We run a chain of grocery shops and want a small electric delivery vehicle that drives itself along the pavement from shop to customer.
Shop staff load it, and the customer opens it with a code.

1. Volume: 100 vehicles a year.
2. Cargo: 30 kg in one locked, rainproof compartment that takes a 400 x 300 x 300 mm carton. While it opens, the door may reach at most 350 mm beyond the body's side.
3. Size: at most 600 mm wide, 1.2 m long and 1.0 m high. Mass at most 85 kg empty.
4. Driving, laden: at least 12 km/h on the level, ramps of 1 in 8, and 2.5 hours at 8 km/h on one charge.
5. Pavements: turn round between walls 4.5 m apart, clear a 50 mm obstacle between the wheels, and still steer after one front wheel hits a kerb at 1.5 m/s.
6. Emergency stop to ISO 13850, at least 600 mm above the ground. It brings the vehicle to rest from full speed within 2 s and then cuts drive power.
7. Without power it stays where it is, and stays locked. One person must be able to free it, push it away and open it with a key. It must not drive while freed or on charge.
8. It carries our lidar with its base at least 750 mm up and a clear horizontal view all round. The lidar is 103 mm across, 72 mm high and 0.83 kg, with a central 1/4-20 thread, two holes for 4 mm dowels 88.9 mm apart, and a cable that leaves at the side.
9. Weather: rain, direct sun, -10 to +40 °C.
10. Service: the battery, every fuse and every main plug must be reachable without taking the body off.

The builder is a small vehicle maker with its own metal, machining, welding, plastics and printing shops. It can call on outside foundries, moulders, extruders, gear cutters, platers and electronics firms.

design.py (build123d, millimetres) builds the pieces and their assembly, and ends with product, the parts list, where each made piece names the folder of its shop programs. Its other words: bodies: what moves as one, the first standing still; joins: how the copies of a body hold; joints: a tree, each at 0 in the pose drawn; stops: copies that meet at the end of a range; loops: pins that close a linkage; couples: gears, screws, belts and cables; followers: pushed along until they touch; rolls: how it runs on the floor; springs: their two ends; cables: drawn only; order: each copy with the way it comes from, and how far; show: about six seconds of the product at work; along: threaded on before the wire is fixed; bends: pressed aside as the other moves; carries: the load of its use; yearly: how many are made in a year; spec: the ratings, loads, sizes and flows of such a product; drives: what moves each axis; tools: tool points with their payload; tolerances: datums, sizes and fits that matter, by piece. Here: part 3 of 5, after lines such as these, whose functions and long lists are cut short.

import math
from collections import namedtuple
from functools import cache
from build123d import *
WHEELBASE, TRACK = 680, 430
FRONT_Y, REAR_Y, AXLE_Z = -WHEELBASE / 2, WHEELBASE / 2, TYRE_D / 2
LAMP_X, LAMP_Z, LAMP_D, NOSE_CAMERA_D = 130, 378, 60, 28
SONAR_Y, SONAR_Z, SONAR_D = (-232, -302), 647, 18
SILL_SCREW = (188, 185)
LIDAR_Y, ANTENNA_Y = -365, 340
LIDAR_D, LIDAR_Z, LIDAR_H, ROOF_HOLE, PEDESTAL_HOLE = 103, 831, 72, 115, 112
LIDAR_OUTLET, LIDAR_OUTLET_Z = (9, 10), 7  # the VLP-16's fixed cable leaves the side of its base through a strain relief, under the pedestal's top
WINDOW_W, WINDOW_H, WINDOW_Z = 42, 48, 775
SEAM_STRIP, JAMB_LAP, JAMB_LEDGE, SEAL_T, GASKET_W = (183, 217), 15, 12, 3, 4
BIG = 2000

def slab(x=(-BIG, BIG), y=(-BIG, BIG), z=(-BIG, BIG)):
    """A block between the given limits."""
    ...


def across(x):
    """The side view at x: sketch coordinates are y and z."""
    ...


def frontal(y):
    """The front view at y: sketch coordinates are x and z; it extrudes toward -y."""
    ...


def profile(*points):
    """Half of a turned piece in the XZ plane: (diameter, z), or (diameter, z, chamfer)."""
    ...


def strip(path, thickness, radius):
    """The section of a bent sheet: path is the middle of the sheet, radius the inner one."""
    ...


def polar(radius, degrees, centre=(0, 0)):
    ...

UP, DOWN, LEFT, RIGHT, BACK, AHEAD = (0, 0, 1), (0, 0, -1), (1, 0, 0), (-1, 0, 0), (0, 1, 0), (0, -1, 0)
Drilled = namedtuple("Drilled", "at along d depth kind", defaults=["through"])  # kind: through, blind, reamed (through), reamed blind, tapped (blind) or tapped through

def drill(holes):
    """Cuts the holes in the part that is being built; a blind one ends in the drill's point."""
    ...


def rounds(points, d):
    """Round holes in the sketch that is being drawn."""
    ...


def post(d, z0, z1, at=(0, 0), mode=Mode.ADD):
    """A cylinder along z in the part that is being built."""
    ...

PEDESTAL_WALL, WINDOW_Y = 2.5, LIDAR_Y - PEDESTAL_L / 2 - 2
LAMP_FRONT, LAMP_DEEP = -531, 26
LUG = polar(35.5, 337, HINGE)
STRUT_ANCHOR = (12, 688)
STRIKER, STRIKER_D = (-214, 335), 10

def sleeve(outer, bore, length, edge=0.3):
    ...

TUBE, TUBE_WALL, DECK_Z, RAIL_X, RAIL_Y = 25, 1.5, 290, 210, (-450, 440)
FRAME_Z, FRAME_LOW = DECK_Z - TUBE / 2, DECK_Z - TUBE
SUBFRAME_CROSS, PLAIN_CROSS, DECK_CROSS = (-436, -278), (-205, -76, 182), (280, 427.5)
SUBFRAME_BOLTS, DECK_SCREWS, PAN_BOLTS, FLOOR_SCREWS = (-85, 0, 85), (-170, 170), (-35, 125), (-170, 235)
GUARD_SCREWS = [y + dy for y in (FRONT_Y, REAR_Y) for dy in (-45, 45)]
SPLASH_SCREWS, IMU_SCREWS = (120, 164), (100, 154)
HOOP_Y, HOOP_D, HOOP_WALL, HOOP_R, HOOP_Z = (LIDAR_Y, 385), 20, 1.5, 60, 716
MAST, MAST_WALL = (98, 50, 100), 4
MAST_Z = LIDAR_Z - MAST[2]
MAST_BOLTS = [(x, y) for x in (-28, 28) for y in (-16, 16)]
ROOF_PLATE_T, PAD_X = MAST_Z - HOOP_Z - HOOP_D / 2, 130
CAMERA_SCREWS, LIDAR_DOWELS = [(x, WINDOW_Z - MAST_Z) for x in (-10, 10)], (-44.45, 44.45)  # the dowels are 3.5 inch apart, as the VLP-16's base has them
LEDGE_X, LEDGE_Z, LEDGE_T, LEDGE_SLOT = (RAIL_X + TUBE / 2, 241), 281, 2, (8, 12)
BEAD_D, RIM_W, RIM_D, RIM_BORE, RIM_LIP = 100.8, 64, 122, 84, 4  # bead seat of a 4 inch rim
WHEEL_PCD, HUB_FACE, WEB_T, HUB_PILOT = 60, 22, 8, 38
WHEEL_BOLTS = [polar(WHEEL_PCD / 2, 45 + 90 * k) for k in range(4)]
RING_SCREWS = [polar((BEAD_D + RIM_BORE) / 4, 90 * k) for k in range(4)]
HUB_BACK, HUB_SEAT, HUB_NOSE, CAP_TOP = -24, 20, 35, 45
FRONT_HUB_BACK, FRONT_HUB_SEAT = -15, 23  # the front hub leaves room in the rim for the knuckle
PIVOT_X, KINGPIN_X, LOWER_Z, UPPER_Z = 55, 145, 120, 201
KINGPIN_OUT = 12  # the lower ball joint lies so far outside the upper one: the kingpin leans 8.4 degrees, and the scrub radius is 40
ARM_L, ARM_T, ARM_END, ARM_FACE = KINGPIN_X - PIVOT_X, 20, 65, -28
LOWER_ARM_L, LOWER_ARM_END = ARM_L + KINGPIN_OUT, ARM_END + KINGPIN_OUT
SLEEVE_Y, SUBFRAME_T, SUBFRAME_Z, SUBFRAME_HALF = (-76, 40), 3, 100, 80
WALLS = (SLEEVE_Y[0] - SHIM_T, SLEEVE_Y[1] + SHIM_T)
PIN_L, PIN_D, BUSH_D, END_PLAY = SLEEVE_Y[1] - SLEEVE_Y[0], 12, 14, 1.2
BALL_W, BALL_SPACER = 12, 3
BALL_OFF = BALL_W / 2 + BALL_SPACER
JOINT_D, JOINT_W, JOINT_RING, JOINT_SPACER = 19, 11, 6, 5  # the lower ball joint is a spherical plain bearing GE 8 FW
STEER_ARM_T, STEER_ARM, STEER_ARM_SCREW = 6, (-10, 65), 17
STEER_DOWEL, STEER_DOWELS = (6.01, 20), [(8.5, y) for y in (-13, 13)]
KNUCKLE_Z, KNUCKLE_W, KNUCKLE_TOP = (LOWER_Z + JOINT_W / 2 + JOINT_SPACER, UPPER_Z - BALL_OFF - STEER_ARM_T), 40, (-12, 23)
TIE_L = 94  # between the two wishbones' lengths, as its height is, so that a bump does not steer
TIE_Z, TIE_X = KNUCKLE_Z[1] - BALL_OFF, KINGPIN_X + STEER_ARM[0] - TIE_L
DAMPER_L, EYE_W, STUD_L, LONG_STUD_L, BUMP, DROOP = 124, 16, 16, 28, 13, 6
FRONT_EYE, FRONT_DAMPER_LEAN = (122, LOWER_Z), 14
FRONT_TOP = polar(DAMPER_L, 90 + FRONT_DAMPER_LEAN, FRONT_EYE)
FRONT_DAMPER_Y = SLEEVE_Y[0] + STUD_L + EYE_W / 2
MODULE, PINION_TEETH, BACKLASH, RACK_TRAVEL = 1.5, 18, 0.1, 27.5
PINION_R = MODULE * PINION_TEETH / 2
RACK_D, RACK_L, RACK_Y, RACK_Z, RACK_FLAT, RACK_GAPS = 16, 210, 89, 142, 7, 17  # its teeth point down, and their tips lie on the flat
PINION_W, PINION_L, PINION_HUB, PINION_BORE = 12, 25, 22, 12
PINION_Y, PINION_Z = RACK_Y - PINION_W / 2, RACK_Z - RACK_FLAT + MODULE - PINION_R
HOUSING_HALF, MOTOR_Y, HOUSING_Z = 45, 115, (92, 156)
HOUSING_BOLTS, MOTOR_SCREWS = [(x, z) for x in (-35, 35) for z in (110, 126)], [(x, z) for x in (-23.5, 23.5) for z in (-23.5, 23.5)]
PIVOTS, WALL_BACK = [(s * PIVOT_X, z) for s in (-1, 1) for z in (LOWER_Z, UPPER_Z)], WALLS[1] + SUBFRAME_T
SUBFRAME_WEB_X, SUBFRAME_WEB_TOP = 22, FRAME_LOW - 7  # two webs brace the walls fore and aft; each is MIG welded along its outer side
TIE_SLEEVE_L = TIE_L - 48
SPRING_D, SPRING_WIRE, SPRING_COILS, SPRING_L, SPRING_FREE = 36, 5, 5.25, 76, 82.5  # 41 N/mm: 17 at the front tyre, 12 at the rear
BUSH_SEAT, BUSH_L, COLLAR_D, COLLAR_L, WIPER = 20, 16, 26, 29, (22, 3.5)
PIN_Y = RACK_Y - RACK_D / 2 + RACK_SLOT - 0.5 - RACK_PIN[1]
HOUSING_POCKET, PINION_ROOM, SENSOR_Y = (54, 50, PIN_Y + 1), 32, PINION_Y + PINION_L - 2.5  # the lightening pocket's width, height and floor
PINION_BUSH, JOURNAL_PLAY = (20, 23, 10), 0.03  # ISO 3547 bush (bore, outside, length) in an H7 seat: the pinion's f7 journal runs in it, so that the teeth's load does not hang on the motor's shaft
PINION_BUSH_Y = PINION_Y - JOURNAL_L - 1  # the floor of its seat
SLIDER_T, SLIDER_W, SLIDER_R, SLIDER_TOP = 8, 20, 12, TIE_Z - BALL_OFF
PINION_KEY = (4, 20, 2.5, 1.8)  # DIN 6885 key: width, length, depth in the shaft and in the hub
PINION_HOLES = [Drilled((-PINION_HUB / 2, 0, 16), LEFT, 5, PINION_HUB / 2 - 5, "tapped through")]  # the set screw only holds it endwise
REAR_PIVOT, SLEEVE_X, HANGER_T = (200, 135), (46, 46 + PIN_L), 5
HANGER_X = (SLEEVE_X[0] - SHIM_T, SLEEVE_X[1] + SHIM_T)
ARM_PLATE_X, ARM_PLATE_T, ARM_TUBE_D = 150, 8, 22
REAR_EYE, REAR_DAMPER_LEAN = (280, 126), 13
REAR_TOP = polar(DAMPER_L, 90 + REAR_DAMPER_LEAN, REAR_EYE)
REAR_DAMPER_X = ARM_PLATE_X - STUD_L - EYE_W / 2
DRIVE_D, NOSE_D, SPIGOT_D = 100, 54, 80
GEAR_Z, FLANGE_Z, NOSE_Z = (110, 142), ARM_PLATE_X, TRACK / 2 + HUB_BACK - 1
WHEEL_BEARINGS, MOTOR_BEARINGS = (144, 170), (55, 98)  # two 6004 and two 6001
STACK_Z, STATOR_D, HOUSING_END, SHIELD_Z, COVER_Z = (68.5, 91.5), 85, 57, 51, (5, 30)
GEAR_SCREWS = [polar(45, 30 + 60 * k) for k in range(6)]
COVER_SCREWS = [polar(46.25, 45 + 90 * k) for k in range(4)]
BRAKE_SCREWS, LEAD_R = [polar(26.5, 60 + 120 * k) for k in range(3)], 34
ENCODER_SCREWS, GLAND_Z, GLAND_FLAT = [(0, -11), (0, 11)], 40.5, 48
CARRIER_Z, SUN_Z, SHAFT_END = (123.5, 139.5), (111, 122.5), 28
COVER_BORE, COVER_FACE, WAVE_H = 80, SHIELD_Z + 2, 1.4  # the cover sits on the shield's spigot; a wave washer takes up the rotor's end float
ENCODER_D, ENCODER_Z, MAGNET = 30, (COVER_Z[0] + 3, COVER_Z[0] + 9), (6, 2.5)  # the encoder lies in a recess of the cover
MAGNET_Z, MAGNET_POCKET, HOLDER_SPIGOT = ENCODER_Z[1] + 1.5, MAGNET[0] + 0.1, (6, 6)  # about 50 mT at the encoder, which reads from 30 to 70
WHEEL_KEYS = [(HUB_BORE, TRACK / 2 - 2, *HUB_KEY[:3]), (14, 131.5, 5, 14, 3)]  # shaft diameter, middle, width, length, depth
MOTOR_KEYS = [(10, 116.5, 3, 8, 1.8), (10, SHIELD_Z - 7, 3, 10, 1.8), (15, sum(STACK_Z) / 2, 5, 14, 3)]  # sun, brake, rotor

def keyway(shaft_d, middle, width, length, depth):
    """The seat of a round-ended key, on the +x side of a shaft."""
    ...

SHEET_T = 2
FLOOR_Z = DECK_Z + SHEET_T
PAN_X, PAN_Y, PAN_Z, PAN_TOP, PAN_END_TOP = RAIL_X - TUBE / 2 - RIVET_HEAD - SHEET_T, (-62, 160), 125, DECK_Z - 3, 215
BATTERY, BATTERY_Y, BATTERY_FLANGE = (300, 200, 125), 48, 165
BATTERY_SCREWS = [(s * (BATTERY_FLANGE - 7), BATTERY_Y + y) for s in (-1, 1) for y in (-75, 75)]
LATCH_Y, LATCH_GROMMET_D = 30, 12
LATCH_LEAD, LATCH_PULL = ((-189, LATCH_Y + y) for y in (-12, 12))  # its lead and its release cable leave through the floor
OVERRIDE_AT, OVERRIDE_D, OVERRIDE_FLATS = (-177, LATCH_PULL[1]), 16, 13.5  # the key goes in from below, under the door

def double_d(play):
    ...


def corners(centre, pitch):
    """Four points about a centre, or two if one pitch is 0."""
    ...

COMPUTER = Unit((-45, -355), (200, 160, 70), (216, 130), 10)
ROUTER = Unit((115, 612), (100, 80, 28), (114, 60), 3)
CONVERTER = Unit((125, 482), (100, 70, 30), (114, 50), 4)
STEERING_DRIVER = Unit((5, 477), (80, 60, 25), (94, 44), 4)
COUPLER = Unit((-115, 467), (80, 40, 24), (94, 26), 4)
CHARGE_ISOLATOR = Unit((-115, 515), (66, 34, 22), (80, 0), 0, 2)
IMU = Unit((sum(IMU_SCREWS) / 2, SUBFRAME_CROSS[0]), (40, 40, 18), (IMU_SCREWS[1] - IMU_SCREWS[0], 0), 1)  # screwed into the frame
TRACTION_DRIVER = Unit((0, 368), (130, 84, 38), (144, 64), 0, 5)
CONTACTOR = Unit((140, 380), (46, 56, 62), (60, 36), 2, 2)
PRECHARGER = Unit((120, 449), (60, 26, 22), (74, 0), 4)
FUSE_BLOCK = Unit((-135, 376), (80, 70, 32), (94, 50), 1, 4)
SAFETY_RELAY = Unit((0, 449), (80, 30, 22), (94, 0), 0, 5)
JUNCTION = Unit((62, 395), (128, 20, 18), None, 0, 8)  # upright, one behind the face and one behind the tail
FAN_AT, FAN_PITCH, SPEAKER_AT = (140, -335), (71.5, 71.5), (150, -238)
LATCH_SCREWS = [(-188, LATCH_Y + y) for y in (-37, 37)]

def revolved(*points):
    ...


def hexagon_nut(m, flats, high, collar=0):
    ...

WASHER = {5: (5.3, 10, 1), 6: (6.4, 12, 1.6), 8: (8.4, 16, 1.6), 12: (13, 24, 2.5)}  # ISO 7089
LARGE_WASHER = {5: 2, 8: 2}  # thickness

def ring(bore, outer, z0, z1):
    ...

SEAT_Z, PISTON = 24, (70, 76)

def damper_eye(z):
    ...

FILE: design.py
def make_damper_rod():
    with BuildPart() as rod:
        revolve(profile((0, 6), (12, 6), (12, 16), (SPRING_D, SEAT_Z - 3), (SPRING_D, SEAT_Z), (8, SEAT_Z), (8, PISTON[0]), (17.9, PISTON[0]), (17.9, PISTON[1]), (0, PISTON[1])), Axis.Z)
        damper_eye(0)
    return rod.part


def make_preload_ring():
    return revolved((24, 0), (SPRING_D, 0, 0.5), (SPRING_D, 6, 0.5), (24, 6))


def make_bump_rubber():  # it takes the last 5 mm of the stroke
    return revolved((8, SEAT_Z), (20, SEAT_Z), (20, SEAT_Z + 12), (14, SEAT_Z + 20), (8, SEAT_Z + 20))


def make_pinion_bush():
    bore, outer, length = PINION_BUSH
    return sleeve(outer, bore, length, 0.5)


def make_rack_wiper():
    d, high = WIPER
    return revolved((RACK_D + 2, 0), (d, 0, 0.3), (d, high), (RACK_D + 3, high), (RACK_D + 1, high + 1.5), (RACK_D, high + 1.5), (RACK_D, high))


STEER_MOTOR_L, STEER_FLANGE, STEER_SHAFT = 153.5, (57, 6), MOTOR_Y - PINION_Y
STEER_KEY_AT = STEER_SHAFT - PINION_L / 2


def make_steering_motor():
    with BuildPart() as motor:
        with BuildSketch():
            RectangleRounded(STEER_FLANGE[0], STEER_FLANGE[0], 4)
            rounds(MOTOR_SCREWS, 5.3)
        extrude(amount=-STEER_FLANGE[1])
        revolve(profile((0, -STEER_MOTOR_L), (52, -STEER_MOTOR_L, 2), (52, -61.5), (56, -61.5), (56, 0), (PINION_ROOM - 0.04, 0), (PINION_ROOM - 0.04, 4, 0.5), (0, 4)), Axis.Z)
        post(PINION_BORE + 0.1, -10, 4, mode=Mode.SUBTRACT)
    return motor.part


def make_steering_motor_shaft():
    with BuildPart() as shaft:
        revolve(profile((0, -10), (PINION_BORE, -10), (PINION_BORE, STEER_SHAFT, 0.5), (0, STEER_SHAFT)), Axis.Z)
        add(keyway(PINION_BORE, STEER_KEY_AT, *PINION_KEY[:3]), mode=Mode.SUBTRACT)
    return shaft.part


def make_steering_sensor_ring():
    return ring(PINION_HUB + 0.05, 30, 0, 5)


SENSOR_L, SENSOR_HEAD_L = HOUSING_Z[1] - PINION_Z - 16, 14


def make_steering_sensor():
    return revolved((0, -SENSOR_L), (8, -SENSOR_L, 0.6), (8, 0), (11, 0), (11, SENSOR_HEAD_L, 1), (0, SENSOR_HEAD_L))


def make_stator():
    low, top = STACK_Z
    with BuildPart() as stator:
        revolve(profile((63, low), (65.6, low), (65.6, low - 5.5, 1.6), (80.6, low - 5.5, 1.6), (80.6, low), (STATOR_D, low), (STATOR_D, top), (80.6, top), (80.6, top + 5.5, 1.6), (65.6, top + 5.5, 1.6), (65.6, top), (63, top)), Axis.Z)
        with Locations((0, 0, (low + top) / 2)):
            with PolarLocations(31.5, 18):  # slot mouths
                Box(2.4, 1.2, top - low, mode=Mode.SUBTRACT)
    return stator.part


def make_rotor():
    with BuildPart() as rotor:
        add(ring(51, 61.8, STACK_Z[0] - 2, STACK_Z[1] + 2))
        with Locations((0, 0, sum(STACK_Z) / 2)):
            with PolarLocations(30.9, 20):  # between the magnets
                Box(6, 0.5, 28, mode=Mode.SUBTRACT)
    return rotor.part


def keyed_bore(d, width, height):
    post(d, 0, 300, mode=Mode.SUBTRACT)
    add(slab(x=(0, d / 2 + height), y=(-width / 2, width / 2)), mode=Mode.SUBTRACT)


def make_ring_gear():
    low, top = GEAR_Z
    with BuildPart() as gear:
        d = SPIGOT_D - 0.04
        revolve(profile((72, low - 1.8), (d, low - 1.8), (d, low), (DRIVE_D, low, 0.5), (DRIVE_D, top, 0.5), (d, top), (d, top + 1.8), (72, top + 1.8)), Axis.Z)
        for at in GEAR_SCREWS:
            post(4.5, low, top, at, Mode.SUBTRACT)
    return gear.part


def make_planet_carrier():
    with BuildPart() as carrier:
        revolve(profile((0, CARRIER_Z[0]), (66, CARRIER_Z[0]), (66, CARRIER_Z[0] + 7), (30, CARRIER_Z[0] + 9), (30, CARRIER_Z[1]), (0, CARRIER_Z[1])), Axis.Z)
        for k in range(3):  # planets, at their pitch circles
            post(26.7, *SUN_Z, polar(22.5, 60 + 120 * k))
            post(8, SUN_Z[1], CARRIER_Z[0], polar(22.5, 60 + 120 * k))
        keyed_bore(14, 5, 2.3)
    return carrier.part


def make_sun_gear():
    with BuildPart() as sun:
        post(18, *SUN_Z)
        keyed_bore(10, 3, 1.4)
    return sun.part


BRAKE_L = 32
SWITCH, SWITCH_R, SWITCH_ANGLE, SWITCH_TOP = (5.4, 13.4, 6.5), 35.2, 108, GLAND_Z - 6  # the release switch lies under the yoke, which presses it 1 in; it opens at 0.4, before the brake lifts
SWITCH_AT, PLUNGER_D, PLUNGER_TRAVEL = polar(SWITCH_R, SWITCH_ANGLE), 2.2, 1.6
PLUNGER_Z = (SWITCH_TOP - 3, SWITCH_TOP + 1.95)


def make_brake():
    with BuildPart() as brake:
        add(ring(24, 62, SHIELD_Z - BRAKE_L, SHIELD_Z - 5.55))
        with Locations((*polar(SWITCH_R - SWITCH[0] / 2, SWITCH_ANGLE), SWITCH_TOP)):  # the release switch's pad
            Box(2.4, *SWITCH[1:], rotation=(0, 0, SWITCH_ANGLE), align=(Align.MAX, Align.CENTER, Align.MAX))
        for at in BRAKE_SCREWS:
            post(7, SHIELD_Z - 6, SHIELD_Z, at)
            post(4.3, 0, SHIELD_Z, at, Mode.SUBTRACT)
        drill(Drilled((0, s * 31, GLAND_Z), (0, -s, 0), 6.1, 4.1) for s in (-1, 1))
    return brake.part


def make_release_switch():
    with BuildPart() as case:
        with Locations((*SWITCH_AT, SWITCH_TOP)):
            Box(*SWITCH, rotation=(0, 0, SWITCH_ANGLE), align=(Align.CENTER, Align.CENTER, Align.MAX))
        post(PLUNGER_D + 0.1, PLUNGER_Z[0], SWITCH_TOP, SWITCH_AT, Mode.SUBTRACT)
        post(PLUNGER_D + 1.1, PLUNGER_Z[0] - PLUNGER_TRAVEL, PLUNGER_Z[0] + 1, SWITCH_AT, Mode.SUBTRACT)
    return case.part


def make_release_plunger():
    with BuildPart() as plunger:
        post(PLUNGER_D, *PLUNGER_Z, SWITCH_AT)
        post(PLUNGER_D + 1, PLUNGER_Z[0], PLUNGER_Z[0] + 1, SWITCH_AT)
    return plunger.part


YOKE_R, RELEASE_ANGLE, LEVER_L = (32, 39), 5, 53  # squeezed toward each other, the two levers lift the brakes and latch; they end 23 inside the tyres' outline, where no kerb reaches


def make_brake_yoke():
    with BuildPart() as yoke:
        add(ring(2 * YOKE_R[0], 2 * YOKE_R[1], GLAND_Z - 4, GLAND_Z + 4) & slab(x=(-BIG, 5)))
        for s in (-1, 1):
            add(Plane((0, s * 27, GLAND_Z), z_dir=(0, s, 0)) * revolved((0, 0), (6, 0), (6, 8), (0, 8)))
        drill([Drilled((-YOKE_R[1], 0, GLAND_Z), LEFT, 6, YOKE_R[1] - YOKE_R[0] + 1)])
    return yoke.part


def make_release_lever():
    with BuildPart() as lever:
        revolve(profile((0, -6), (6, -6, 0.5), (6, LEVER_L - 9), (0, LEVER_L - 9)), Axis.Z)
        with Locations((0, 0, LEVER_L - 10)):
            Sphere(10)
    return lever.part


def make_lever_boot():
    return revolved((16, 0), (21, 0), (21, 2), (18, 2), (18, 7), (13, 9), (14, 13), (8.5, 17), (8.5, 21), (5.6, 21), (5.6, 16.5), (11.5, 12.5), (10.5, 8.5), (16, 6))


def make_brake_disc():
    with BuildPart() as disc:
        post(45, SHIELD_Z - 5.5, SHIELD_Z - 0.05)
        post(18, SHIELD_Z - 14, SHIELD_Z - 1)
        keyed_bore(10, 3, 1.4)
    return disc.part


def make_motor_encoder():
    with BuildPart() as encoder:
        post(ENCODER_D, *ENCODER_Z)
        for at in ENCODER_SCREWS:
            post(3, 0, 20, at, Mode.SUBTRACT)
    return encoder.part


EAR_T, SOCKET_Z, SOCKET_OUT, TERMINAL_H, TERMINAL_STRIP = 2, 11, 3, 6, 20


def socket_at(unit, k):
    """The mouth of a unit's socket; they stand in a row on its -y side."""
    return (unit.size[0] * ((k + 0.5) / unit.sockets - 0.5), -unit.size[1] / 2 - SOCKET_OUT, SOCKET_Z)


def terminal_at(unit, k):
    return (unit.size[0] * ((k + 0.5) / unit.terminals - 0.5), (unit.size[1] - TERMINAL_STRIP) / 2, unit.size[2] + TERMINAL_H)


def cased(unit, fins=0):
    """A unit in its case, with a screw flange at each end of x."""
    (length, width, height), pitch = unit.size, unit.pitch
    with BuildPart() as case:
        with BuildSketch():
            RectangleRounded(length, width, 3)
        extrude(amount=height)
        with BuildSketch():
            RectangleRounded(pitch[0] + 10, min(width, pitch[1] + 12), 2)
            rounds(corners((0, 0), pitch), 4.5)
        extrude(amount=EAR_T)
        if fins:
            with Locations((0, -TERMINAL_STRIP if unit.terminals else 0, height)):
                with GridLocations((length - 12) / fins, 1, fins, 1):
                    Box(0.6 * (length - 12) / fins, width, 0.4 * height, mode=Mode.SUBTRACT)
        for k in range(unit.sockets):
            with Locations(socket_at(unit, k)):
                Box(min(15, 0.7 * length / unit.sockets), SOCKET_OUT, 10, align=(Align.CENTER, Align.MIN, Align.CENTER))
        for k in range(unit.terminals):
            post(14, height, height + TERMINAL_H, terminal_at(unit, k)[:2])
    return case.part


def make_computer():
    return cased(COMPUTER, 16)


def make_router():
    return cased(ROUTER)


def make_converter():
    return cased(CONVERTER, 9)


def make_steering_driver():
    return cased(STEERING_DRIVER, 7)


def make_inertial_unit():
    return cased(IMU)


def make_traction_driver():
    return cased(TRACTION_DRIVER, 11)


def make_contactor():
    return cased(CONTACTOR)


def make_fuse_block():
    return cased(FUSE_BLOCK, 5)


def make_safety_relay():
    return cased(SAFETY_RELAY)


def make_power_coupler():
    return cased(COUPLER)


def make_charge_isolator():
    return cased(CHARGE_ISOLATOR)


def make_precharge_unit():
    return cased(PRECHARGER)


def make_junction_block():
    with BuildPart() as block:
        with BuildSketch():
            RectangleRounded(*JUNCTION.size[:2], 3)
        extrude(amount=JUNCTION.size[2])
        for k in range(JUNCTION.terminals):
            post(12, JUNCTION.size[2], JUNCTION.size[2] + TERMINAL_H, terminal_at(JUNCTION, k)[:2])
    return block.part


BATTERY_PLUG = (56, BATTERY[2] - 17)  # y and z of its mouth, in a notch that the hand reaches from above


def make_battery():
    with BuildPart() as battery:
        with BuildSketch():
            RectangleRounded(*BATTERY[:2], 6)
        extrude(amount=BATTERY[2])
        chamfer(battery.faces().sort_by(Axis.Z)[-1].edges(), 3)
        with BuildSketch():
            RectangleRounded(2 * BATTERY_FLANGE, BATTERY[1] - 24, 4)
            rounds([(x, y - BATTERY_Y) for x, y in BATTERY_SCREWS], 5.5)
        extrude(amount=3)
        y, z = BATTERY_PLUG
        add(slab((-45, 45), (y - 6, BIG), (z - 15, BIG)), mode=Mode.SUBTRACT)
        add(slab((-24, 24), (y - 6, y), (z - 9, z + 9)))
        add(slab((27, 43), (y - 6, y), (z - 9, z + 9)))  # the holder of its fuse
        with BuildSketch(frontal(10)):  # its carrying handle
            add(strip([(-60, BATTERY[2] - 1), (-60, BATTERY[2] + 28), (60, BATTERY[2] + 28), (60, BATTERY[2] - 1)], 4, 8))
        extrude(amount=20)
    return battery.part


def make_fan():
    with BuildPart() as fan:
        with BuildSketch():
            RectangleRounded(80, 80, 4)
            rounds(corners((0, 0), FAN_PITCH), 4.3)
            rounds([(0, 0)], 76.4)
        extrude(amount=25)
        post(35, 0, 23)
        with Locations((0, 0, 1.5)):
            Box(78, 3, 3)
            Box(3, 78, 3)
        with Locations((0, 0, 13)):
            with PolarLocations(26, 7):
                Box(21, 20, 1.2, rotation=(40, 0, 0))
    return fan.part


def make_speaker():
    return revolved((44, 0), (50, 0), (50, 3), (26, 10), (26, 17), (0, 17), (0, 6), (16, 6))


LIDAR_BANDS = (18.8, 57)


def make_lidar_base():
    with BuildPart() as base:
        revolve(profile((0, 0), (LIDAR_D, 0, 1), (LIDAR_D, LIDAR_BANDS[0]), (0, LIDAR_BANDS[0])), Axis.Z)
        with BuildSketch(across(LIDAR_D / 2 + LIDAR_OUTLET[1])):
            with Locations((0, LIDAR_OUTLET_Z)):
                Circle(LIDAR_OUTLET[0] / 2)
        extrude(amount=-LIDAR_OUTLET[1] - 1)
        post(6.35, 0, 9, mode=Mode.SUBTRACT)
        for x in LIDAR_DOWELS:
            post(4.1, 0, 5.5, (x, 0), Mode.SUBTRACT)
    return base.part


def make_lidar_window():
    return revolved((0, LIDAR_BANDS[0]), (LIDAR_D - 1, LIDAR_BANDS[0]), (LIDAR_D - 1, LIDAR_BANDS[1]), (0, LIDAR_BANDS[1]))


def make_lidar_cap():
    return revolved((0, LIDAR_BANDS[1]), (LIDAR_D, LIDAR_BANDS[1]), (LIDAR_D, LIDAR_H, 2), (0, LIDAR_H))


def make_lidar_seal():
    return ring(PEDESTAL_HOLE - 4 * SEAL_T, PEDESTAL_HOLE, PEDESTAL_WALL - 5, PEDESTAL_WALL)


def make_roof_camera():
    with BuildPart() as camera:
        add(slab((-14.5, 14.5), (-14.5, 14.5), (0, 16)))
        post(16, 16, 24)
        for x, _ in CAMERA_SCREWS:
            post(3, 0, 6, (x, 0), Mode.SUBTRACT)
    return camera.part


def make_barrel_camera():
    with BuildPart() as camera:
        d = NOSE_CAMERA_D
        revolve(profile((0, -32), (d - 0.1, -32, 1), (d - 0.1, 0), (d + 2, 0), (d + 2, 2.5, 1), (0, 2.5)), Axis.Z)
        with Locations((0, 0, -8)):
            Sphere(13.5, arc_size1=45)
    return camera.part


def make_ultrasonic_sensor():
    return revolved((0, -20), (SONAR_D - 0.1, -20, 1), (SONAR_D - 0.1, 0, 0.6), (13, 0), (13, -0.4), (0, -0.4))


def make_side_marker():
    with BuildPart() as marker:
        with BuildSketch():
            SlotOverall(64, 24)
        extrude(amount=9)
        fillet(marker.faces().sort_by(Axis.Z)[-1].edges(), 7)
        post(SONAR_D - 0.1, -15, 0)
    return marker.part


def make_lamp_body():
    return revolved((6, -LAMP_DEEP - 12), (12, -LAMP_DEEP - 12), (12, -LAMP_DEEP), (LAMP_D - 0.5, -LAMP_DEEP, 1), (LAMP_D - 0.5, 0, 0.8), (54, 0), (54, -2), (52, -2), (50, -6), (0, -6), (0, -LAMP_DEEP), (6, -LAMP_DEEP))


def make_lamp_emitters():
    with BuildPart() as emitters:
        for k in range(4):
            post(18, -6, -3, polar(14, 45 + 90 * k))
        with Locations((0, 0, -5.75)):
            Box(28, 1, 0.5, rotation=(0, 0, 45))
            Box(28, 1, 0.5, rotation=(0, 0, -45))
    return emitters.part


def make_lamp_lens():
    return revolved((0, -2), (54, -2), (54, 0), (0, 0))


LED_MODULE = (30, 10, 6)


def make_led_module():
    with BuildPart() as module:
        Box(*LED_MODULE, align=(Align.CENTER, Align.CENTER, Align.MIN))
    return module.part


def make_antenna():
    with BuildPart() as antenna:
        revolve(profile((6, -14), (12, -14), (12, 0), (96, 0), (96, 7, 3), (70, 8), (70, 12), (80, 12), (80, 26), (0, 26), (0, 0), (6, 0)), Axis.Z)
        fillet(antenna.faces().sort_by(Axis.Z)[-1].edges(), 9)
    return antenna.part


def make_stop_button():
    return revolved((0, -14), (22, -14), (22, 0), (29.5, 0), (29.5, 11), (20, 11), (20, 20), (40, 20), (40, 39, 6), (0, 39))

def make_stop_contacts():
    with BuildPart() as block:
        post(29, -6, 0)
        add(slab((-15, 15), (-19, 19), (-43, -6)))
        post(22, -12, 0, mode=Mode.SUBTRACT)
    return block.part


def make_keypad():
    with BuildPart() as keypad:
        with BuildSketch():
            RectangleRounded(84, 110, 8)
        extrude(amount=9)
        with Locations((0, 0, 9)):
            with GridLocations(23, 23, 3, 4):
                Box(17, 17, 3)
    return keypad.part


def make_charge_socket():
    return revolved((0, -18), (20, -18), (20, 0), (24, 0), (24, 12, 1), (16, 12), (16, 2), (0, 2))


def make_main_switch():
    with BuildPart() as switch:
        revolve(profile((0, -22), (20, -22), (20, 0), (24, 0), (24, 5, 1), (0, 5)), Axis.Z)
        add(slab((-2, 2), (-9, 9), (5, 16)))
    return switch.part


def make_panel_nut():
    return hexagon_nut(20, 25, 4)


LATCH_BOLT, LATCH_LIFT, LATCH_TOP, LATCH_SETTING = (-232, STRIKER[0] - STRIKER_D / 2 - 0.1), 12, 30, 2


def make_latch():
    (x0, x1), low = LATCH_BOLT, 3
    with BuildPart() as latch:
        add(slab((-236, -180), (-28, 28), (0, LATCH_TOP)))
        add(slab((-196, -180), (-44, 44), (0, EAR_T)))
        add(slab((x0 - 0.1, x1 + 0.1), (-8.1, 8.1), (low, LATCH_TOP)), mode=Mode.SUBTRACT)
        add(slab((x0 - 0.1, x1 + 0.1), (-11, 11), (low, low + LATCH_LIFT + 4)), mode=Mode.SUBTRACT)
        for x, y in (LATCH_LEAD, LATCH_PULL):
            post(19, 0, 2.5, (x, y - LATCH_Y), Mode.SUBTRACT)
        with BuildSketch():  # the slots set the gasket's squeeze
            with Locations(*[(x, y - LATCH_Y) for x, y in LATCH_SCREWS]):
                SlotCenterToCenter(2 * LATCH_SETTING, 4.5)
        extrude(amount=EAR_T, mode=Mode.SUBTRACT)
    return latch.part


def make_latch_bolt():
    (x0, x1), low, top = LATCH_BOLT, 3 + LATCH_LIFT, STRIKER[1] + 4 - FLOOR_Z
    with BuildPart() as bolt:
        with BuildSketch(frontal(0)):
            Polygon((x0, low), (x1, low), (x1, top), (x1 - 1, top), (x0, top - 10), align=None)
        extrude(amount=8, both=True)
        add(slab((x0, x1), (-10.5, 10.5), (low, low + 4)))
    return bolt.part


OVERRIDE_L, OVERRIDE_TURN = 30, 90


def make_override_lock():
    with BuildPart() as lock:
        extrude(double_d(0), amount=OVERRIDE_L)
        post(20, -3, 0)
        post(10.1, -3, 20, mode=Mode.SUBTRACT)
    return lock.part


def make_override_plug():
    with BuildPart() as plug:
        post(10, -3, 20)
        add(slab((-1, 1), (-3.5, 3.5), (-3, 15)), mode=Mode.SUBTRACT)
    return plug.part


def make_override_nut():
    return hexagon_nut(OVERRIDE_D, 19, 3)


STRUT_L = math.dist(LUG, STRUT_ANCHOR)


def make_strut_tube():
    with BuildPart() as tube:
        add(Plane.YZ * revolved((0, 5), (5.5, 5), (5.5, 16), (15, 16, 2), (15, 106, 1), (6.05, 106), (6.05, 30), (0, 30)))
        post(12, -3, 3)
        post(6.1, -4, 4, mode=Mode.SUBTRACT)
    return tube.part


def make_strut_rod():
    with BuildPart() as rod:
        add(Plane.YZ * revolved((0, STRUT_L - 90), (5.98, STRUT_L - 90), (5.98, STRUT_L - 4), (0, STRUT_L - 4)))
        post(12, -3, 3, (STRUT_L, 0))
        post(6.1, -4, 4, (STRUT_L, 0), Mode.SUBTRACT)
    return rod.part


# ---- Where each copy stands, what it moves with, what joins it, and the order in which it goes in
PLACES, BODIES, JOINS, JOINTS, LOOPS, COUPLES, FOLLOWERS, STOPS, SPRINGS, BENDS, DRIVES = {}, {"chassis": []}, [], [], [], [], [], [], [], [], []
SIDES = ((1, "left"), (-1, "right"))


def at(origin, z=UP, x=None):
    return Location(Plane(origin, x_dir=x or (BACK if abs(z[0]) > 0.9 else LEFT), z_dir=z))


def put(piece, place, body="chassis", *joins):
    """Enters a copy and gives its name; joins are (other copy, kind)."""
    PLACES.setdefault(piece, []).append(place)
    name = f"{piece}-{len(PLACES[piece])}"
    BODIES.setdefault(body, []).append(name)
    JOINS.extend([name, other, kind] for other, kind in joins)
    return name


def step(copies, way=None, travel=0, path=None):
    copies = [copies] if isinstance(copies, str) else list(copies)
    if path:
        return {"put": copies, "path": [list(p) for p in path]}
    return {"put": copies, "from": list(way), "travel": travel} if way else {"put": copies}


def group(name, steps, way=None, travel=0, path=None):
    return [{"group": name, "steps": steps}, step("@" + name, way, travel, path)]


def minus(way):
    return tuple(-v for v in way)


def fit(piece, points, way, body="chassis", *joins, travel=None, then=()):
    """Screws, nuts and the like: their z axis points along way, and they come from there; then is the rest of the way out."""
    length = piece.rpartition("x")[2]
    travel = travel or (float(length) + 14 if length[0].isdigit() else 20)
    return step([put(piece, at(p, way), body, *joins) for p in points], way, travel, then and [[travel * v for v in way], *then])


def bearing(number, place, inner, outer):
    """inner and outer are (body, joins)."""
    return [put(f"Bearing {number} inner ring", place, *inner), put(f"Bearing {number} outer ring", place, *outer)]


def joint(name, kind, on, point, axis, span=None, **more):
    JOINTS.append({"name": name, "type": kind, "on": on, "moves": name, "at": list(point), "axis": list(axis), **({"range": list(span)} if span else {}), **more})


def swing(pivot, eye, top, length):
    """How far an arm turns, counter-clockwise, until its damper has that length."""
    arm, reach = math.dist(pivot, eye), math.dist(pivot, top)
    opening = lambda side: math.degrees(math.acos((arm**2 + reach**2 - side**2) / (2 * arm * reach)))
    return opening(DAMPER_L) - opening(length)


def damper(name, arm, eye, top, axis, sense, pivot, eye_2d, top_2d):
    """A coil-over between the chassis and an arm; gives its steps and the arm's range."""
    along = tuple((Vector(top) - Vector(eye)).normalized())
    place = at(eye, along, tuple(Vector(axis).cross(Vector(along))))
    point = lambda z: list(Vector(eye) + Vector(along) * z)
    body, rod = put("Damper body", place, f"{name} damper"), put("Damper rod", place, f"{name} damper rod")
    spring = put("Coil spring", place * Pos(0, 0, SEAT_Z))
    rubber = put("Bump rubber", place, f"{name} damper rod")
    BENDS.append([rubber, body])
    collar = put("Preload ring", place * Pos(0, 0, SEAT_Z + SPRING_L), f"{name} damper")
    joint(f"{name} damper", "hinge", "chassis", top, axis)
    joint(f"{name} damper rod", "slide", f"{name} damper", eye, along, (-DROOP, BUMP))
    LOOPS.append({"between": [f"{name} damper rod", arm], "at": list(eye), "axis": list(axis)})
    SPRINGS.append({"copy": spring, "from": [f"{name} damper rod", point(SEAT_Z)], "to": [f"{name} damper", point(SEAT_Z + SPRING_L)]})
    span = sorted(round(sense * swing(pivot, eye_2d, top_2d, DAMPER_L + change), 2) for change in (DROOP, -BUMP))
    STOPS.extend({"joint": arm, "at": end, "between": [rod, body]} for end in span)
    return [step([body, rod, rubber]), step(spring, along, 110), step(collar, along, 40)], span


def arm_pivot(arm, body, origin, way):
    """Two bushes and the sleeve that they run on; origin is the sleeve's end."""
    point = lambda d: tuple(Vector(origin) + Vector(way) * d)
    return [fit("Pivot bush", [point(END_PLAY)], minus(way), body, (arm, "press")), fit("Pivot bush", [point(PIN_L - END_PLAY)], way, body, (arm, "press")),
            step(put("Pivot sleeve", at(origin, way)), way, PIN_L + 5)]


def frame():
    rails = {s: put(f"{side.title()} rail", at((s * RAIL_X, 0, FRAME_Z))) for s, side in SIDES}
    welded = [(rail, "weld") for rail in rails.values()]
    tubes = {y: put("Subframe cross tube" if y in SUBFRAME_CROSS else "Cross tube", at((0, y, FRAME_Z)), "chassis", *welded) for y in SUBFRAME_CROSS + PLAIN_CROSS + DECK_CROSS}
    steps = [step(rails[1]), step(tubes.values(), RIGHT, 20), step(rails[-1], RIGHT, 20)]
    steps.append(step([put("Hanger plate", at((s * x, 0, 0), LEFT, BACK), "chassis", (tubes[PLAIN_CROSS[-1]], "weld"), (tubes[DECK_CROSS[0]], "weld"))
                       for s, _ in SIDES for x in (HANGER_X[0] - HANGER_T / 2, HANGER_X[1] + HANGER_T / 2)], DOWN, 20))
    steps += [step(put("Body ledge", at((0, 0, LEDGE_Z - LEDGE_T / 2), (0, 0, s), (s, 0, 0)), "chassis", (rails[s], "weld")), (s, 0, 0), 20) for s, _ in SIDES]
    hoops = [put("Hoop", at((0, y, 0)), "chassis", *welded) for y in HOOP_Y]
    plates = [put("Roof plate", at((0, y, HOOP_Z + HOOP_D / 2)), "chassis", (hoop, "weld")) for y, hoop in zip(HOOP_Y, hoops)]
    steps += [step(hoops, UP, 20), step(plates, UP, 20)]
    steps.append(step([put("Roof pad", at((s * PAD_X, y, MAST_Z)), "chassis", (plate, "glue")) for y, plate in zip(HOOP_Y, plates) for s, _ in SIDES], UP, 20))
    steps += [fit("Rivet nut", [(s * (RAIL_X - TUBE / 2), y, FRAME_Z) for y in PAN_BOLTS], (-s, 0, 0), "chassis", (rails[s], "crimp")) for s, _ in SIDES]
    return steps


def mudguards():
    return [*(step([put("Mudguard", at((s * RAIL_X, y, FRAME_LOW), UP, (s, 0, 0))) for y in (FRONT_Y, REAR_Y)], path=[(0, 0, -108), (s * 150, 0, 0)]) for s, _ in SIDES),
            fit("Tapping screw 4.2x13", [(s * RAIL_X, y, FRAME_LOW - 1.5) for s, _ in SIDES for y in GUARD_SCREWS], DOWN)]


def front(x, y, z):
    return (x, FRONT_Y + y, z)


def rod_end(point, way, body, ball_body, nut_at):
    """Its stud points against way; gives the step that screws it in with its jam nut."""
    place = at(point, UP, way)
    parts = [put("Rod end", place, body), put("Rod end ball", place, ball_body)]
    nut = put("Thin nut M8", at(tuple(Vector(point) - Vector(way) * nut_at), way), body)
    return group(parts[0].lower(), [step(parts), step(nut, minus(way), 30)], way, 30)


def front_corner(s, side):
    out, steps = (s, 0, 0), []
    lower, upper, knuckle, wheel, tie = (f"{side} {n}" for n in ("lower wishbone", "upper wishbone", "knuckle", "front wheel", "tie rod"))
    shims = lambda x, z: step([put("Shim", at(front(s * x, y, z), way)) for y, way in zip(SLEEVE_Y, (AHEAD, BACK))], out, 45)
    for piece, body, z, length in ((lower.capitalize(), lower, LOWER_Z, LOWER_ARM_L), ("Wishbone", upper, UPPER_Z, ARM_L)):
        arm, ball = put(piece, at(front(s * PIVOT_X, 0, z), (0, 0, s), out), body), front(s * (PIVOT_X + length), 0, z)
        if body == lower:
            end = [step([put("Joint ring", at(ball), body, (arm, "press")), put("Joint ball", at(ball), knuckle)], DOWN, 20)]
        else:
            end = rod_end(ball, out, body, knuckle, ARM_L - ARM_END)
        steps += [*group(body, [step(arm), *arm_pivot(arm, body, front(s * PIVOT_X, SLEEVE_Y[0], z), BACK), *end], out, 70), shims(PIVOT_X, z)]
    pivots = lambda y: [front(s * PIVOT_X, y, z) for z in (LOWER_Z, UPPER_Z)]
    steps += [fit("Cap screw M8x140", pivots(WALLS[0] - SUBFRAME_T), AHEAD), fit("Lock nut M8", pivots(WALLS[1] + SUBFRAME_T), BACK)]

    eye, top = (front(s * p[0], FRONT_DAMPER_Y, p[1]) for p in (FRONT_EYE, FRONT_TOP))
    unit, span = damper(f"{side} front", lower, eye, top, BACK, -s, (PIVOT_X, LOWER_Z), FRONT_EYE, FRONT_TOP)
    low, high = (lambda y, p=p: front(s * p[0], y, p[1]) for p in (FRONT_EYE, FRONT_TOP))
    unit += [step(put("Damper stud", at(low(ARM_FACE), AHEAD), lower), BACK, 25), step(put("Damper stud", at(high(SLEEVE_Y[0]), BACK)), AHEAD, 25)]
    steps += group(f"{side} front damper", unit, out, 70)
    near, far = FRONT_DAMPER_Y - EYE_W / 2, FRONT_DAMPER_Y + EYE_W / 2
    steps += [fit("Washer M8", [low(near)], AHEAD, lower), fit("Cap screw M8x45", [low(near - WASHER[8][2])], AHEAD, lower),
              step(put("Front damper spacer", at(high(far), BACK)), out, 40), shims(*FRONT_TOP),
              fit("Cap screw M8x140", [high(WALLS[0] - SUBFRAME_T)], AHEAD), fit("Lock nut M8", [high(WALL_BACK)], BACK)]

    hub_at = lambda z: at(front(s * (TRACK / 2 + z), 0, AXLE_Z), out, UP)
    king = lambda z, x=0, y=0: front(s * (KINGPIN_X + x), y, z)
    upright, stub = put("Knuckle", at(king(0), UP, out), knuckle), put("Stub axle", hub_at(0), knuckle)
    hub, steer = put("Front hub", hub_at(0), wheel), put("Steering arm", at(king(KNUCKLE_Z[1] + STEER_ARM_T / 2), (0, 0, s), out), knuckle)
    seats = [bearing(6002, hub_at(z), (knuckle,), (wheel, (hub, "press"))) for z in (FRONT_HUB_BACK, FRONT_HUB_SEAT - 9)]
    unit = [step(upright), step(stub, out, 30),
            *group(f"{side} front hub", [step(hub), step(seats[0], minus(out), 15), step(put("Hub spacer", hub_at(FRONT_HUB_BACK + 9), knuckle), out, 60), step(seats[1], out, 30)], out, 70),
            step(put("Lock nut M12", hub_at(FRONT_HUB_SEAT), knuckle), out, 25),
            fit("Hardened dowel", [king(KNUCKLE_Z[1] + STEER_ARM_T - STEER_DOWEL[1], *p) for p in STEER_DOWELS], UP, knuckle, (upright, "press"), travel=30),
            step(steer, UP, 20), fit("Button screw M6x16", [king(KNUCKLE_Z[1] + STEER_ARM_T, STEER_ARM_SCREW)], UP, knuckle)]
    steps += group(knuckle, unit, out, 60)
    under = LOWER_Z - JOINT_W / 2 - JOINT_SPACER  # the large washer there is wider than the joint's seat
    steps += [step([put("Joint spacer", at(king(KNUCKLE_Z[0] - JOINT_SPACER, KINGPIN_OUT)), knuckle), put("Ball spacer", at(king(KNUCKLE_Z[1] + STEER_ARM_T)), knuckle)], AHEAD, 25),
              step(put("Joint spacer", at(king(under, KINGPIN_OUT)), knuckle), DOWN, 20), fit("Large washer M8", [king(under, KINGPIN_OUT)], DOWN, knuckle),
              fit("Cap screw M8x40", [king(under - LARGE_WASHER[8], KINGPIN_OUT)], DOWN, knuckle), fit("Cap screw M8x35", [king(UPPER_Z + BALL_W / 2)], UP, knuckle)]

    inner, outer = front(s * TIE_X, STEER_ARM[1], TIE_Z), king(TIE_Z, *STEER_ARM)
    gap = (TIE_L - TIE_SLEEVE_L) / 2
    rod = put("Tie rod", at(front(s * (TIE_X + gap), STEER_ARM[1], TIE_Z), out), tie)
    tie_steps = group(tie, [step(rod), *rod_end(inner, minus(out), tie, "rack", gap), *rod_end(outer, out, tie, knuckle, gap)], BACK, 40)
    tie_steps += [step([put("Ball spacer", at(front(s * TIE_X, STEER_ARM[1], TIE_Z - BALL_OFF)), "rack"), put("Ball spacer", at(king(TIE_Z + BALL_W / 2, *STEER_ARM)), knuckle)], BACK, 40),
                  fit("Cap screw M8x25", [front(s * TIE_X, STEER_ARM[1], TIE_Z + BALL_W / 2)], UP, "rack", travel=32), fit("Cap screw M8x35", [king(TIE_Z - BALL_W / 2, *STEER_ARM)], DOWN, knuckle),
                  fit("Lock nut M8", [king(KNUCKLE_Z[1] + STEER_ARM_T, *STEER_ARM)], UP, knuckle)]

    joint(lower, "hinge", "chassis", front(s * PIVOT_X, 0, LOWER_Z), BACK, span)
    joint(upper, "hinge", "chassis", front(s * PIVOT_X, 0, UPPER_Z), BACK)
    joint(knuckle, "ball", lower, king(LOWER_Z, KINGPIN_OUT), UP)
    joint(tie, "ball", "rack", inner, out)
    joint(wheel, "hinge", knuckle, front(s * TRACK / 2, 0, AXLE_Z), LEFT)
    LOOPS.extend([{"between": [upper, knuckle], "type": "ball", "at": list(king(UPPER_Z)), "axis": list(UP)}, {"between": [tie, knuckle], "type": "ball", "at": list(outer), "axis": list(UP)}])
    return steps, tie_steps


def steering_gear():
    housing, rack = put("Steering housing", at(front(0, 0, 0))), put("Rack", at(front(0, RACK_Y, RACK_Z)), "rack")
    slider = put("Rack slider", at(front(0, 0, 0)), "rack")
    end = lambda s, z=0: front(s * (HOUSING_HALF + z), RACK_Y, RACK_Z)
    pin = put("Dowel 5x16", at(front(0, PIN_Y, RACK_Z), BACK), "chassis", (housing, "press"))
    steps = [step(housing), fit("Pinion bush", [front(0, PINION_BUSH_Y, PINION_Z)], BACK, "chassis", (housing, "press"), travel=50)]
    for s, _ in SIDES:
        bush = fit("Rack bush", [end(s)], (s, 0, 0), "chassis", (housing, "press"), travel=30)
        steps += [bush, fit("Rack wiper", [end(s, COLLAR_L - WIPER[1])], (s, 0, 0), "chassis", (bush["put"][0], "press"))]
    steps += [step(rack, LEFT, RACK_L), step(pin, AHEAD, 45), step(slider, UP, 40), step([put("Shim", at(front(s * RACK_L / 2, RACK_Y, RACK_Z), (s, 0, 0)), "rack") for s, _ in SIDES], DOWN, 30),
              *(fit("Cap screw M8x20", [front(s * (RACK_L / 2 + SLIDER_T), RACK_Y, RACK_Z)], (s, 0, 0), "rack") for s, _ in SIDES)]

    motor = at(front(0, MOTOR_Y, PINION_Z), AHEAD, UP)
    unit = [put("Steering motor", motor), put("Steering motor shaft", motor, "steering")]
    pinion = put("Pinion", at(front(0, PINION_Y, PINION_Z), BACK, UP), "steering")
    drive = [step(unit), step(put("Key 4x20", at(front(0, MOTOR_Y - STEER_KEY_AT, PINION_Z + PINION_BORE / 2 - PINION_KEY[2]), UP, BACK), "steering"), UP, 15),
             *group("pinion", [step(pinion), step(put("Steering sensor ring", at(front(0, PINION_Y + PINION_L - 5, PINION_Z), BACK), "steering", (pinion, "glue")), BACK, 10)], AHEAD, 35),
             fit("Set screw", [front(0, PINION_Y + PINION_HOLES[0].at[2], PINION_Z - PINION_BORE / 2 - 6)], DOWN, "steering")]
    steps += [*group("steering drive", drive, BACK, 50), fit("Cap screw M5x16", [front(x, MOTOR_Y + STEER_FLANGE[1], PINION_Z + z) for x, z in MOTOR_SCREWS], BACK),
              fit("Steering sensor", [front(0, SENSOR_Y, HOUSING_Z[1])], UP, travel=25)]
    turn = math.floor(math.degrees(RACK_TRAVEL / PINION_R))
    joint("steering", "hinge", "chassis", front(0, PINION_Y, PINION_Z), BACK, (-turn, turn))
    joint("rack", "slide", "chassis", front(0, RACK_Y, RACK_Z), LEFT, (-RACK_TRAVEL, RACK_TRAVEL))
    COUPLES.append({"follows": "rack", "drive": "steering", "ratio": math.radians(PINION_R), "between": [rack, pinion]})
    STOPS.extend({"joint": "rack", "at": s * RACK_TRAVEL, "between": [rack, pin]} for s, _ in SIDES)
    DRIVES.append({"joint": "steering", "by": unit, "rated": 5, "peak": 10, "speed": 300})
    return [*group("steering gear", steps, BACK, 50), fit("Cap screw M6x80", [front(x, MOTOR_Y, z) for x, z in HOUSING_BOLTS], BACK)]


def front_module():
    subframe = put("Subframe", at(front(0, 0, 0)))
    back = put("Subframe wall", at(front(0, 0, 0)), "chassis", (subframe, "weld"))
    webs = [put("Subframe web", at(front(s * SUBFRAME_WEB_X, 0, 0), LEFT, BACK), "chassis", (subframe, "weld"), (back, "weld")) for s, _ in SIDES]
    steps = [step(subframe), step(webs, BACK, 130), step(back, BACK, 20), fit("Clinch nut M6", [front(x, WALLS[1], z) for x, z in HOUSING_BOLTS], AHEAD, "chassis", (back, "press")),
             *(fit("Clinch nut M6", [(x, y, FRAME_LOW - SUBFRAME_T) for x in SUBFRAME_BOLTS], DOWN, "chassis", (half, "press")) for y, half in zip(SUBFRAME_CROSS, (subframe, back)))]
    (left, left_tie), (right, right_tie) = (front_corner(*side) for side in SIDES)
    steps += [*left, *right, *steering_gear(), *left_tie, *right_tie]
    bolts = lambda z: [(x, y, z) for x in SUBFRAME_BOLTS for y in SUBFRAME_CROSS]
    return [*group("front module", steps, DOWN, 60), fit("Washer M6", bolts(FRAME_LOW + TUBE_WALL), UP, travel=40), fit("Cap screw M6x12", bolts(FRAME_LOW + TUBE_WALL + WASHER[6][2]), UP, travel=45)]


def rear_corner(s, side):
    out, inward = (s, 0, 0), (-s, 0, 0)
    arm, wheel, rotor = f"{side} trailing arm", f"{side} rear wheel", f"{side} rotor"
    point = lambda z, p=(0, 0): (s * z, REAR_Y - p[0], AXLE_Z - s * p[1])
    on = lambda z=0: at(point(z), out, AHEAD)
    key = lambda body, d, middle, width, length, depth: step(put(f"Key {width}x{length}", at(point(middle, (d / 2 - depth, 0)), AHEAD, out), body), AHEAD, 15)

    housing, shaft = put("Motor housing", on(), arm), put("Motor shaft", on(), rotor)
    hub = put("Rotor hub", on(), rotor, (shaft, "press"))
    stator, magnets = put("Stator", on(), arm, (housing, "glue")), put("Rotor", on(), rotor, (hub, "glue"))
    seats = [bearing(6001, on(z), (rotor, (shaft, "press")), (arm,)) for z in MOTOR_BEARINGS]
    shield, release = put("End shield", on(), arm), f"{side} brake release"
    holder, switch = put("Magnet holder", on(), rotor, (shaft, "glue")), f"{side} release switch"
    brake = [put("Brake", on(), arm), put("Brake disc", on(), rotor), put("Brake yoke", on(), release), put("Release switch", on(), arm), put("Release plunger", on(), switch)]
    bush = fit("Lead bush", [point(HOUSING_END + 2, (LEAD_R, 0))], out, arm, (shield, "glue"))
    steps = [step(housing), step(stator, inward, 50),
             *group(rotor, [step(shaft), key(rotor, *MOTOR_KEYS[2]), step(hub, inward, 90), step(magnets, inward, 90), step(seats[0], inward, 50), step(seats[1], out, 30)], inward, 70),
             *group(f"{side} end shield", [step(shield), bush, fit("Wave washer", [point(MOTOR_BEARINGS[0] - WAVE_H)], out, arm)], inward, 50), key(rotor, *MOTOR_KEYS[1]), step(brake, inward, 40),
             fit("Cap screw M4x40", [point(SHIELD_Z - BRAKE_L, p) for p in BRAKE_SCREWS], inward, arm),
             step(holder, inward, 25), fit("Encoder magnet", [point(MAGNET_Z + MAGNET[1])], inward, rotor, (holder, "glue"))]
    lid = put("Brake cover", on(), arm)
    boot = fit("Lever boot", [point(GLAND_Z, (-GLAND_FLAT, 0))], BACK, arm, (lid, "glue"))
    lever = fit("Release lever", [point(GLAND_Z, (-YOKE_R[1], 0))], BACK, release, travel=45)
    cover = [step(lid), boot, step(put("Motor encoder", on(), arm), out, 50), fit("Button screw M3x8", [point(COVER_Z[0], p) for p in ENCODER_SCREWS], inward, arm),
             step(put("Cable gland", at(point(GLAND_Z, (GLAND_FLAT, 0)), AHEAD, UP), arm), AHEAD, 15)]
    steps += [*group(f"{side} brake cover", cover, inward, 45), fit("Cap screw M4x35", [point(COVER_Z[1], p) for p in COVER_SCREWS], inward, arm), lever, key(rotor, *MOTOR_KEYS[0])]
    gears = [put("Ring gear", on(), arm), put("Planet carrier", on(), wheel), put("Sun gear", on(), rotor)]

    nose, axle = put("Bearing housing", on(), arm), put("Wheel shaft", on(), wheel, (gears[1], "glue"))  # keyed, and set in retaining compound
    seats = [bearing(6004, on(z), (wheel,), (arm, (nose, "press"))) for z in WHEEL_BEARINGS]
    spindle = [step(nose), step(seats[0], inward, 20), step(put("Bearing spacer", on(WHEEL_BEARINGS[0] + 12), wheel), out, 40), step(seats[1], out, 25), step(axle, inward, 120),
               step(put("Shaft seal", on(NOSE_Z - 7), arm, (nose, "press")), out, 75), step(put("Seal sleeve", on(WHEEL_BEARINGS[1] + 12), wheel), out, 75), key(wheel, *WHEEL_KEYS[1]), key(wheel, *WHEEL_KEYS[0])]
    steps += [step(gears, out, 20), *group(f"{side} spindle", spindle, out, 25)]

    tube = put("Arm tube", at((s * (SLEEVE_X[0] + END_PLAY), *REAR_PIVOT), out), arm)
    plate = put("Arm plate", at((s * (ARM_PLATE_X + ARM_PLATE_T / 2), 0, 0), LEFT, BACK), arm, (tube, "weld"))
    gusset = put("Arm gusset", at((s * ARM_PLATE_X, REAR_PIVOT[0] + ARM_TUBE_D / 2, REAR_PIVOT[1]), (0, 0, -s), inward), arm, (tube, "weld"), (plate, "weld"))
    steps += group(arm, [step(tube), step(plate, out, 20), step(gusset, UP, 30), *arm_pivot(tube, arm, (s * SLEEVE_X[0], *REAR_PIVOT), out)], out, 110)
    face = ARM_PLATE_X + ARM_PLATE_T
    steps += [fit("Cap screw M4x55", [point(face, p) for p in GEAR_SCREWS], out, arm), step(put("Rear hub", on(TRACK / 2), wheel), out, 70),
              fit("Washer M12", [point(TRACK / 2 + HUB_SEAT)], out, wheel, travel=25), fit("Lock nut M12", [point(TRACK / 2 + HUB_SEAT + WASHER[12][2])], out, wheel)]

    low, high = (lambda x, p=p: (s * x, *p) for p in (REAR_EYE, REAR_TOP))
    unit, span = damper(f"{side} rear", arm, low(REAR_DAMPER_X), high(REAR_DAMPER_X), LEFT, 1, REAR_PIVOT, REAR_EYE, REAR_TOP)
    unit += [step(put("Damper stud", at(low(ARM_PLATE_X), inward), arm), out, 25), step(put("Long damper stud", at(high(SLEEVE_X[1]), inward)), out, 25)]
    inner, hanger = REAR_DAMPER_X - EYE_W / 2, HANGER_X[1] + HANGER_T
    steps += [*group(f"{side} rear damper", unit, UP, 80), fit("Cap screw M8x55", [low(face)], out, arm), fit("Washer M8", [low(inner)], inward, arm), fit("Lock nut M8", [low(inner - WASHER[8][2])], inward, arm)]
    shims = lambda p: step([put("Shim", at((s * x, *p), way)) for x, way in zip(SLEEVE_X, (inward, out))], AHEAD, 45)
    hung = [shims(REAR_PIVOT), fit("Cap screw M8x140", [(s * hanger, *REAR_PIVOT)], out), fit("Lock nut M8", [(s * (HANGER_X[0] - HANGER_T), *REAR_PIVOT)], inward),
            step(put("Rear damper spacer", at(high(inner), inward)), AHEAD, 40), shims(REAR_TOP), fit("Cap screw M8x140", [high(hanger)], out), fit("Lock nut M8", [high(HANGER_X[0] - HANGER_T)], inward)]

    joint(arm, "hinge", "chassis", (s * REAR_DAMPER_X, *REAR_PIVOT), LEFT, span)
    joint(wheel, "hinge", arm, point(TRACK / 2), LEFT)
    joint(rotor, "hinge", arm, point(STACK_Z[0]), LEFT)
    joint(release, "hinge", arm, point(GLAND_Z), (0, 0, s), (0, RELEASE_ANGLE), holds_by=[brake[2], brake[0]])
    joint(switch, "slide", arm, point(PLUNGER_Z[1], SWITCH_AT), inward, (0, PLUNGER_TRAVEL))
    FOLLOWERS.append({"joint": switch, "between": [brake[4], brake[2]], "toward": -1})
    BENDS.append(boot["put"] + lever["put"])
    COUPLES.append({"follows": rotor, "drive": wheel, "ratio": 5, "between": [gears[2], gears[1]], "unit": True})
    DRIVES.append({"joint": wheel, "by": [stator, magnets], "rated": 11, "peak": 30, "speed": 2100, "brake": True})
    return [*group(f"{side} drive", steps, DOWN, 160), *hung]


def wheels():
    steps = []
    for s, side in SIDES:
        out = (s, 0, 0)
        for y, end, hub in ((FRONT_Y, "front", "Front hub"), (REAR_Y, "rear", "Rear hub")):
            body, point = f"{side} {end} wheel", lambda z, p=(0, 0): (s * (TRACK / 2 + z), y + p[1], AXLE_Z + p[0])
            on = lambda z=0: at(point(z), out, UP)
            rim = put("Rim", on(), body)
            wheel = [step(rim), step(put("Tyre", on(), body, (rim, "press")), minus(out), 80), step(put("Rim ring", on(-RIM_W / 2 - RIM_LIP), body), minus(out), 20),
                     fit("Button screw M4x12", [point(-RIM_W / 2 - RIM_LIP, p) for p in RING_SCREWS], minus(out), body)]
            steps += [*group(body, wheel, out, 110), fit("Button screw M6x16", [point(HUB_FACE + WEB_T, p) for p in WHEEL_BOLTS], out, body),
                      step(put("Hub cap", on(), body, (f"{hub}-{1 if s > 0 else 2}", "press")), out, 20)]
    return steps


def mounted(name, unit, point, way, x=LEFT, screw="Button screw M4x8"):
    """A cased unit and its screws; point takes its plate's coordinates and a height."""
    return [step(put(name, at(point(unit.at, 0), way, x)), way, 30), fit(screw, [point(p, EAR_T) for p in corners(unit.at, unit.pitch)], way)]


def clinched(sheet, units, point, way):
    return fit("Clinch nut M4", [point(p) for unit in units for p in corners(unit.at, unit.pitch)], way, "chassis", (sheet, "press"))


def grommets(sheet, points, piece="Grommet"):
    return step([put(piece, at((*p, DECK_Z)), "chassis", (sheet, "snap")) for p in points], UP, 10)


def level(z):
    return lambda p, high=0: (*p, z + high)


def sensor_head():
    mast, top = put("Lidar mast", at((0, LIDAR_Y, MAST_Z))), at((0, LIDAR_Y, LIDAR_Z))
    head = [step(mast), fit("Lidar dowel", [(x, LIDAR_Y, LIDAR_Z - MAST_WALL) for x in LIDAR_DOWELS], UP, "chassis", (mast, "press")),
            step([put(f"Lidar {part}", top) for part in ("base", "window", "cap")], UP, 20), step(put("Lidar screw", at((0, LIDAR_Y, LIDAR_Z - MAST_WALL), DOWN)), DOWN, 115),
            fit("Roof camera", [(0, LIDAR_Y - MAST[1] / 2, WINDOW_Z)], AHEAD), fit("Cap screw M3x8", [(x, LIDAR_Y - MAST[1] / 2 + MAST_WALL, MAST_Z + z) for x, z in CAMERA_SCREWS], BACK, travel=60)]
    return [*group("sensor head", head, UP, 20), fit("Cap screw M4x10", [(x, LIDAR_Y + y, MAST_Z - ROOF_PLATE_T) for x, y in MAST_BOLTS], DOWN)]


def undertray():
    pan, lock_at = put("Battery pan", at((0, 0, 0))), (*OVERRIDE_AT, PAN_Z)
    lock = [put("Override lock", at(lock_at)), put("Override plug", at(lock_at), "override")]
    steps = [step(pan), fit("Clinch nut M5", [(*p, PAN_Z) for p in BATTERY_SCREWS], DOWN, "chassis", (pan, "press")), step(lock, DOWN, 40), fit("Override nut", [(*OVERRIDE_AT, PAN_Z + SHEET_T)], UP, travel=40)]
    for s, _ in SIDES:
        steps += [fit("Sill post", [(s * (PAN_X + SHEET_T), *SILL_SCREW)], (s, 0, 0)), fit("Button screw M5x10", [(s * PAN_X, *SILL_SCREW)], (-s, 0, 0))]
    joint("override", "hinge", "chassis", lock_at, UP, (0, OVERRIDE_TURN), holds_by=lock[::-1])
    return [*group("battery pan", steps, DOWN, 180), *(fit("Button screw M6x16", [(s * PAN_X, y, FRAME_Z) for y in PAN_BOLTS], (-s, 0, 0)) for s, _ in SIDES),
            step(put("Splash plate", at((0, 0, FRAME_LOW))), DOWN, 20), fit("Tapping screw 4.2x13", [(x, y, FRAME_LOW - 1.5) for x in SPLASH_SCREWS for y in SUBFRAME_CROSS], DOWN)]
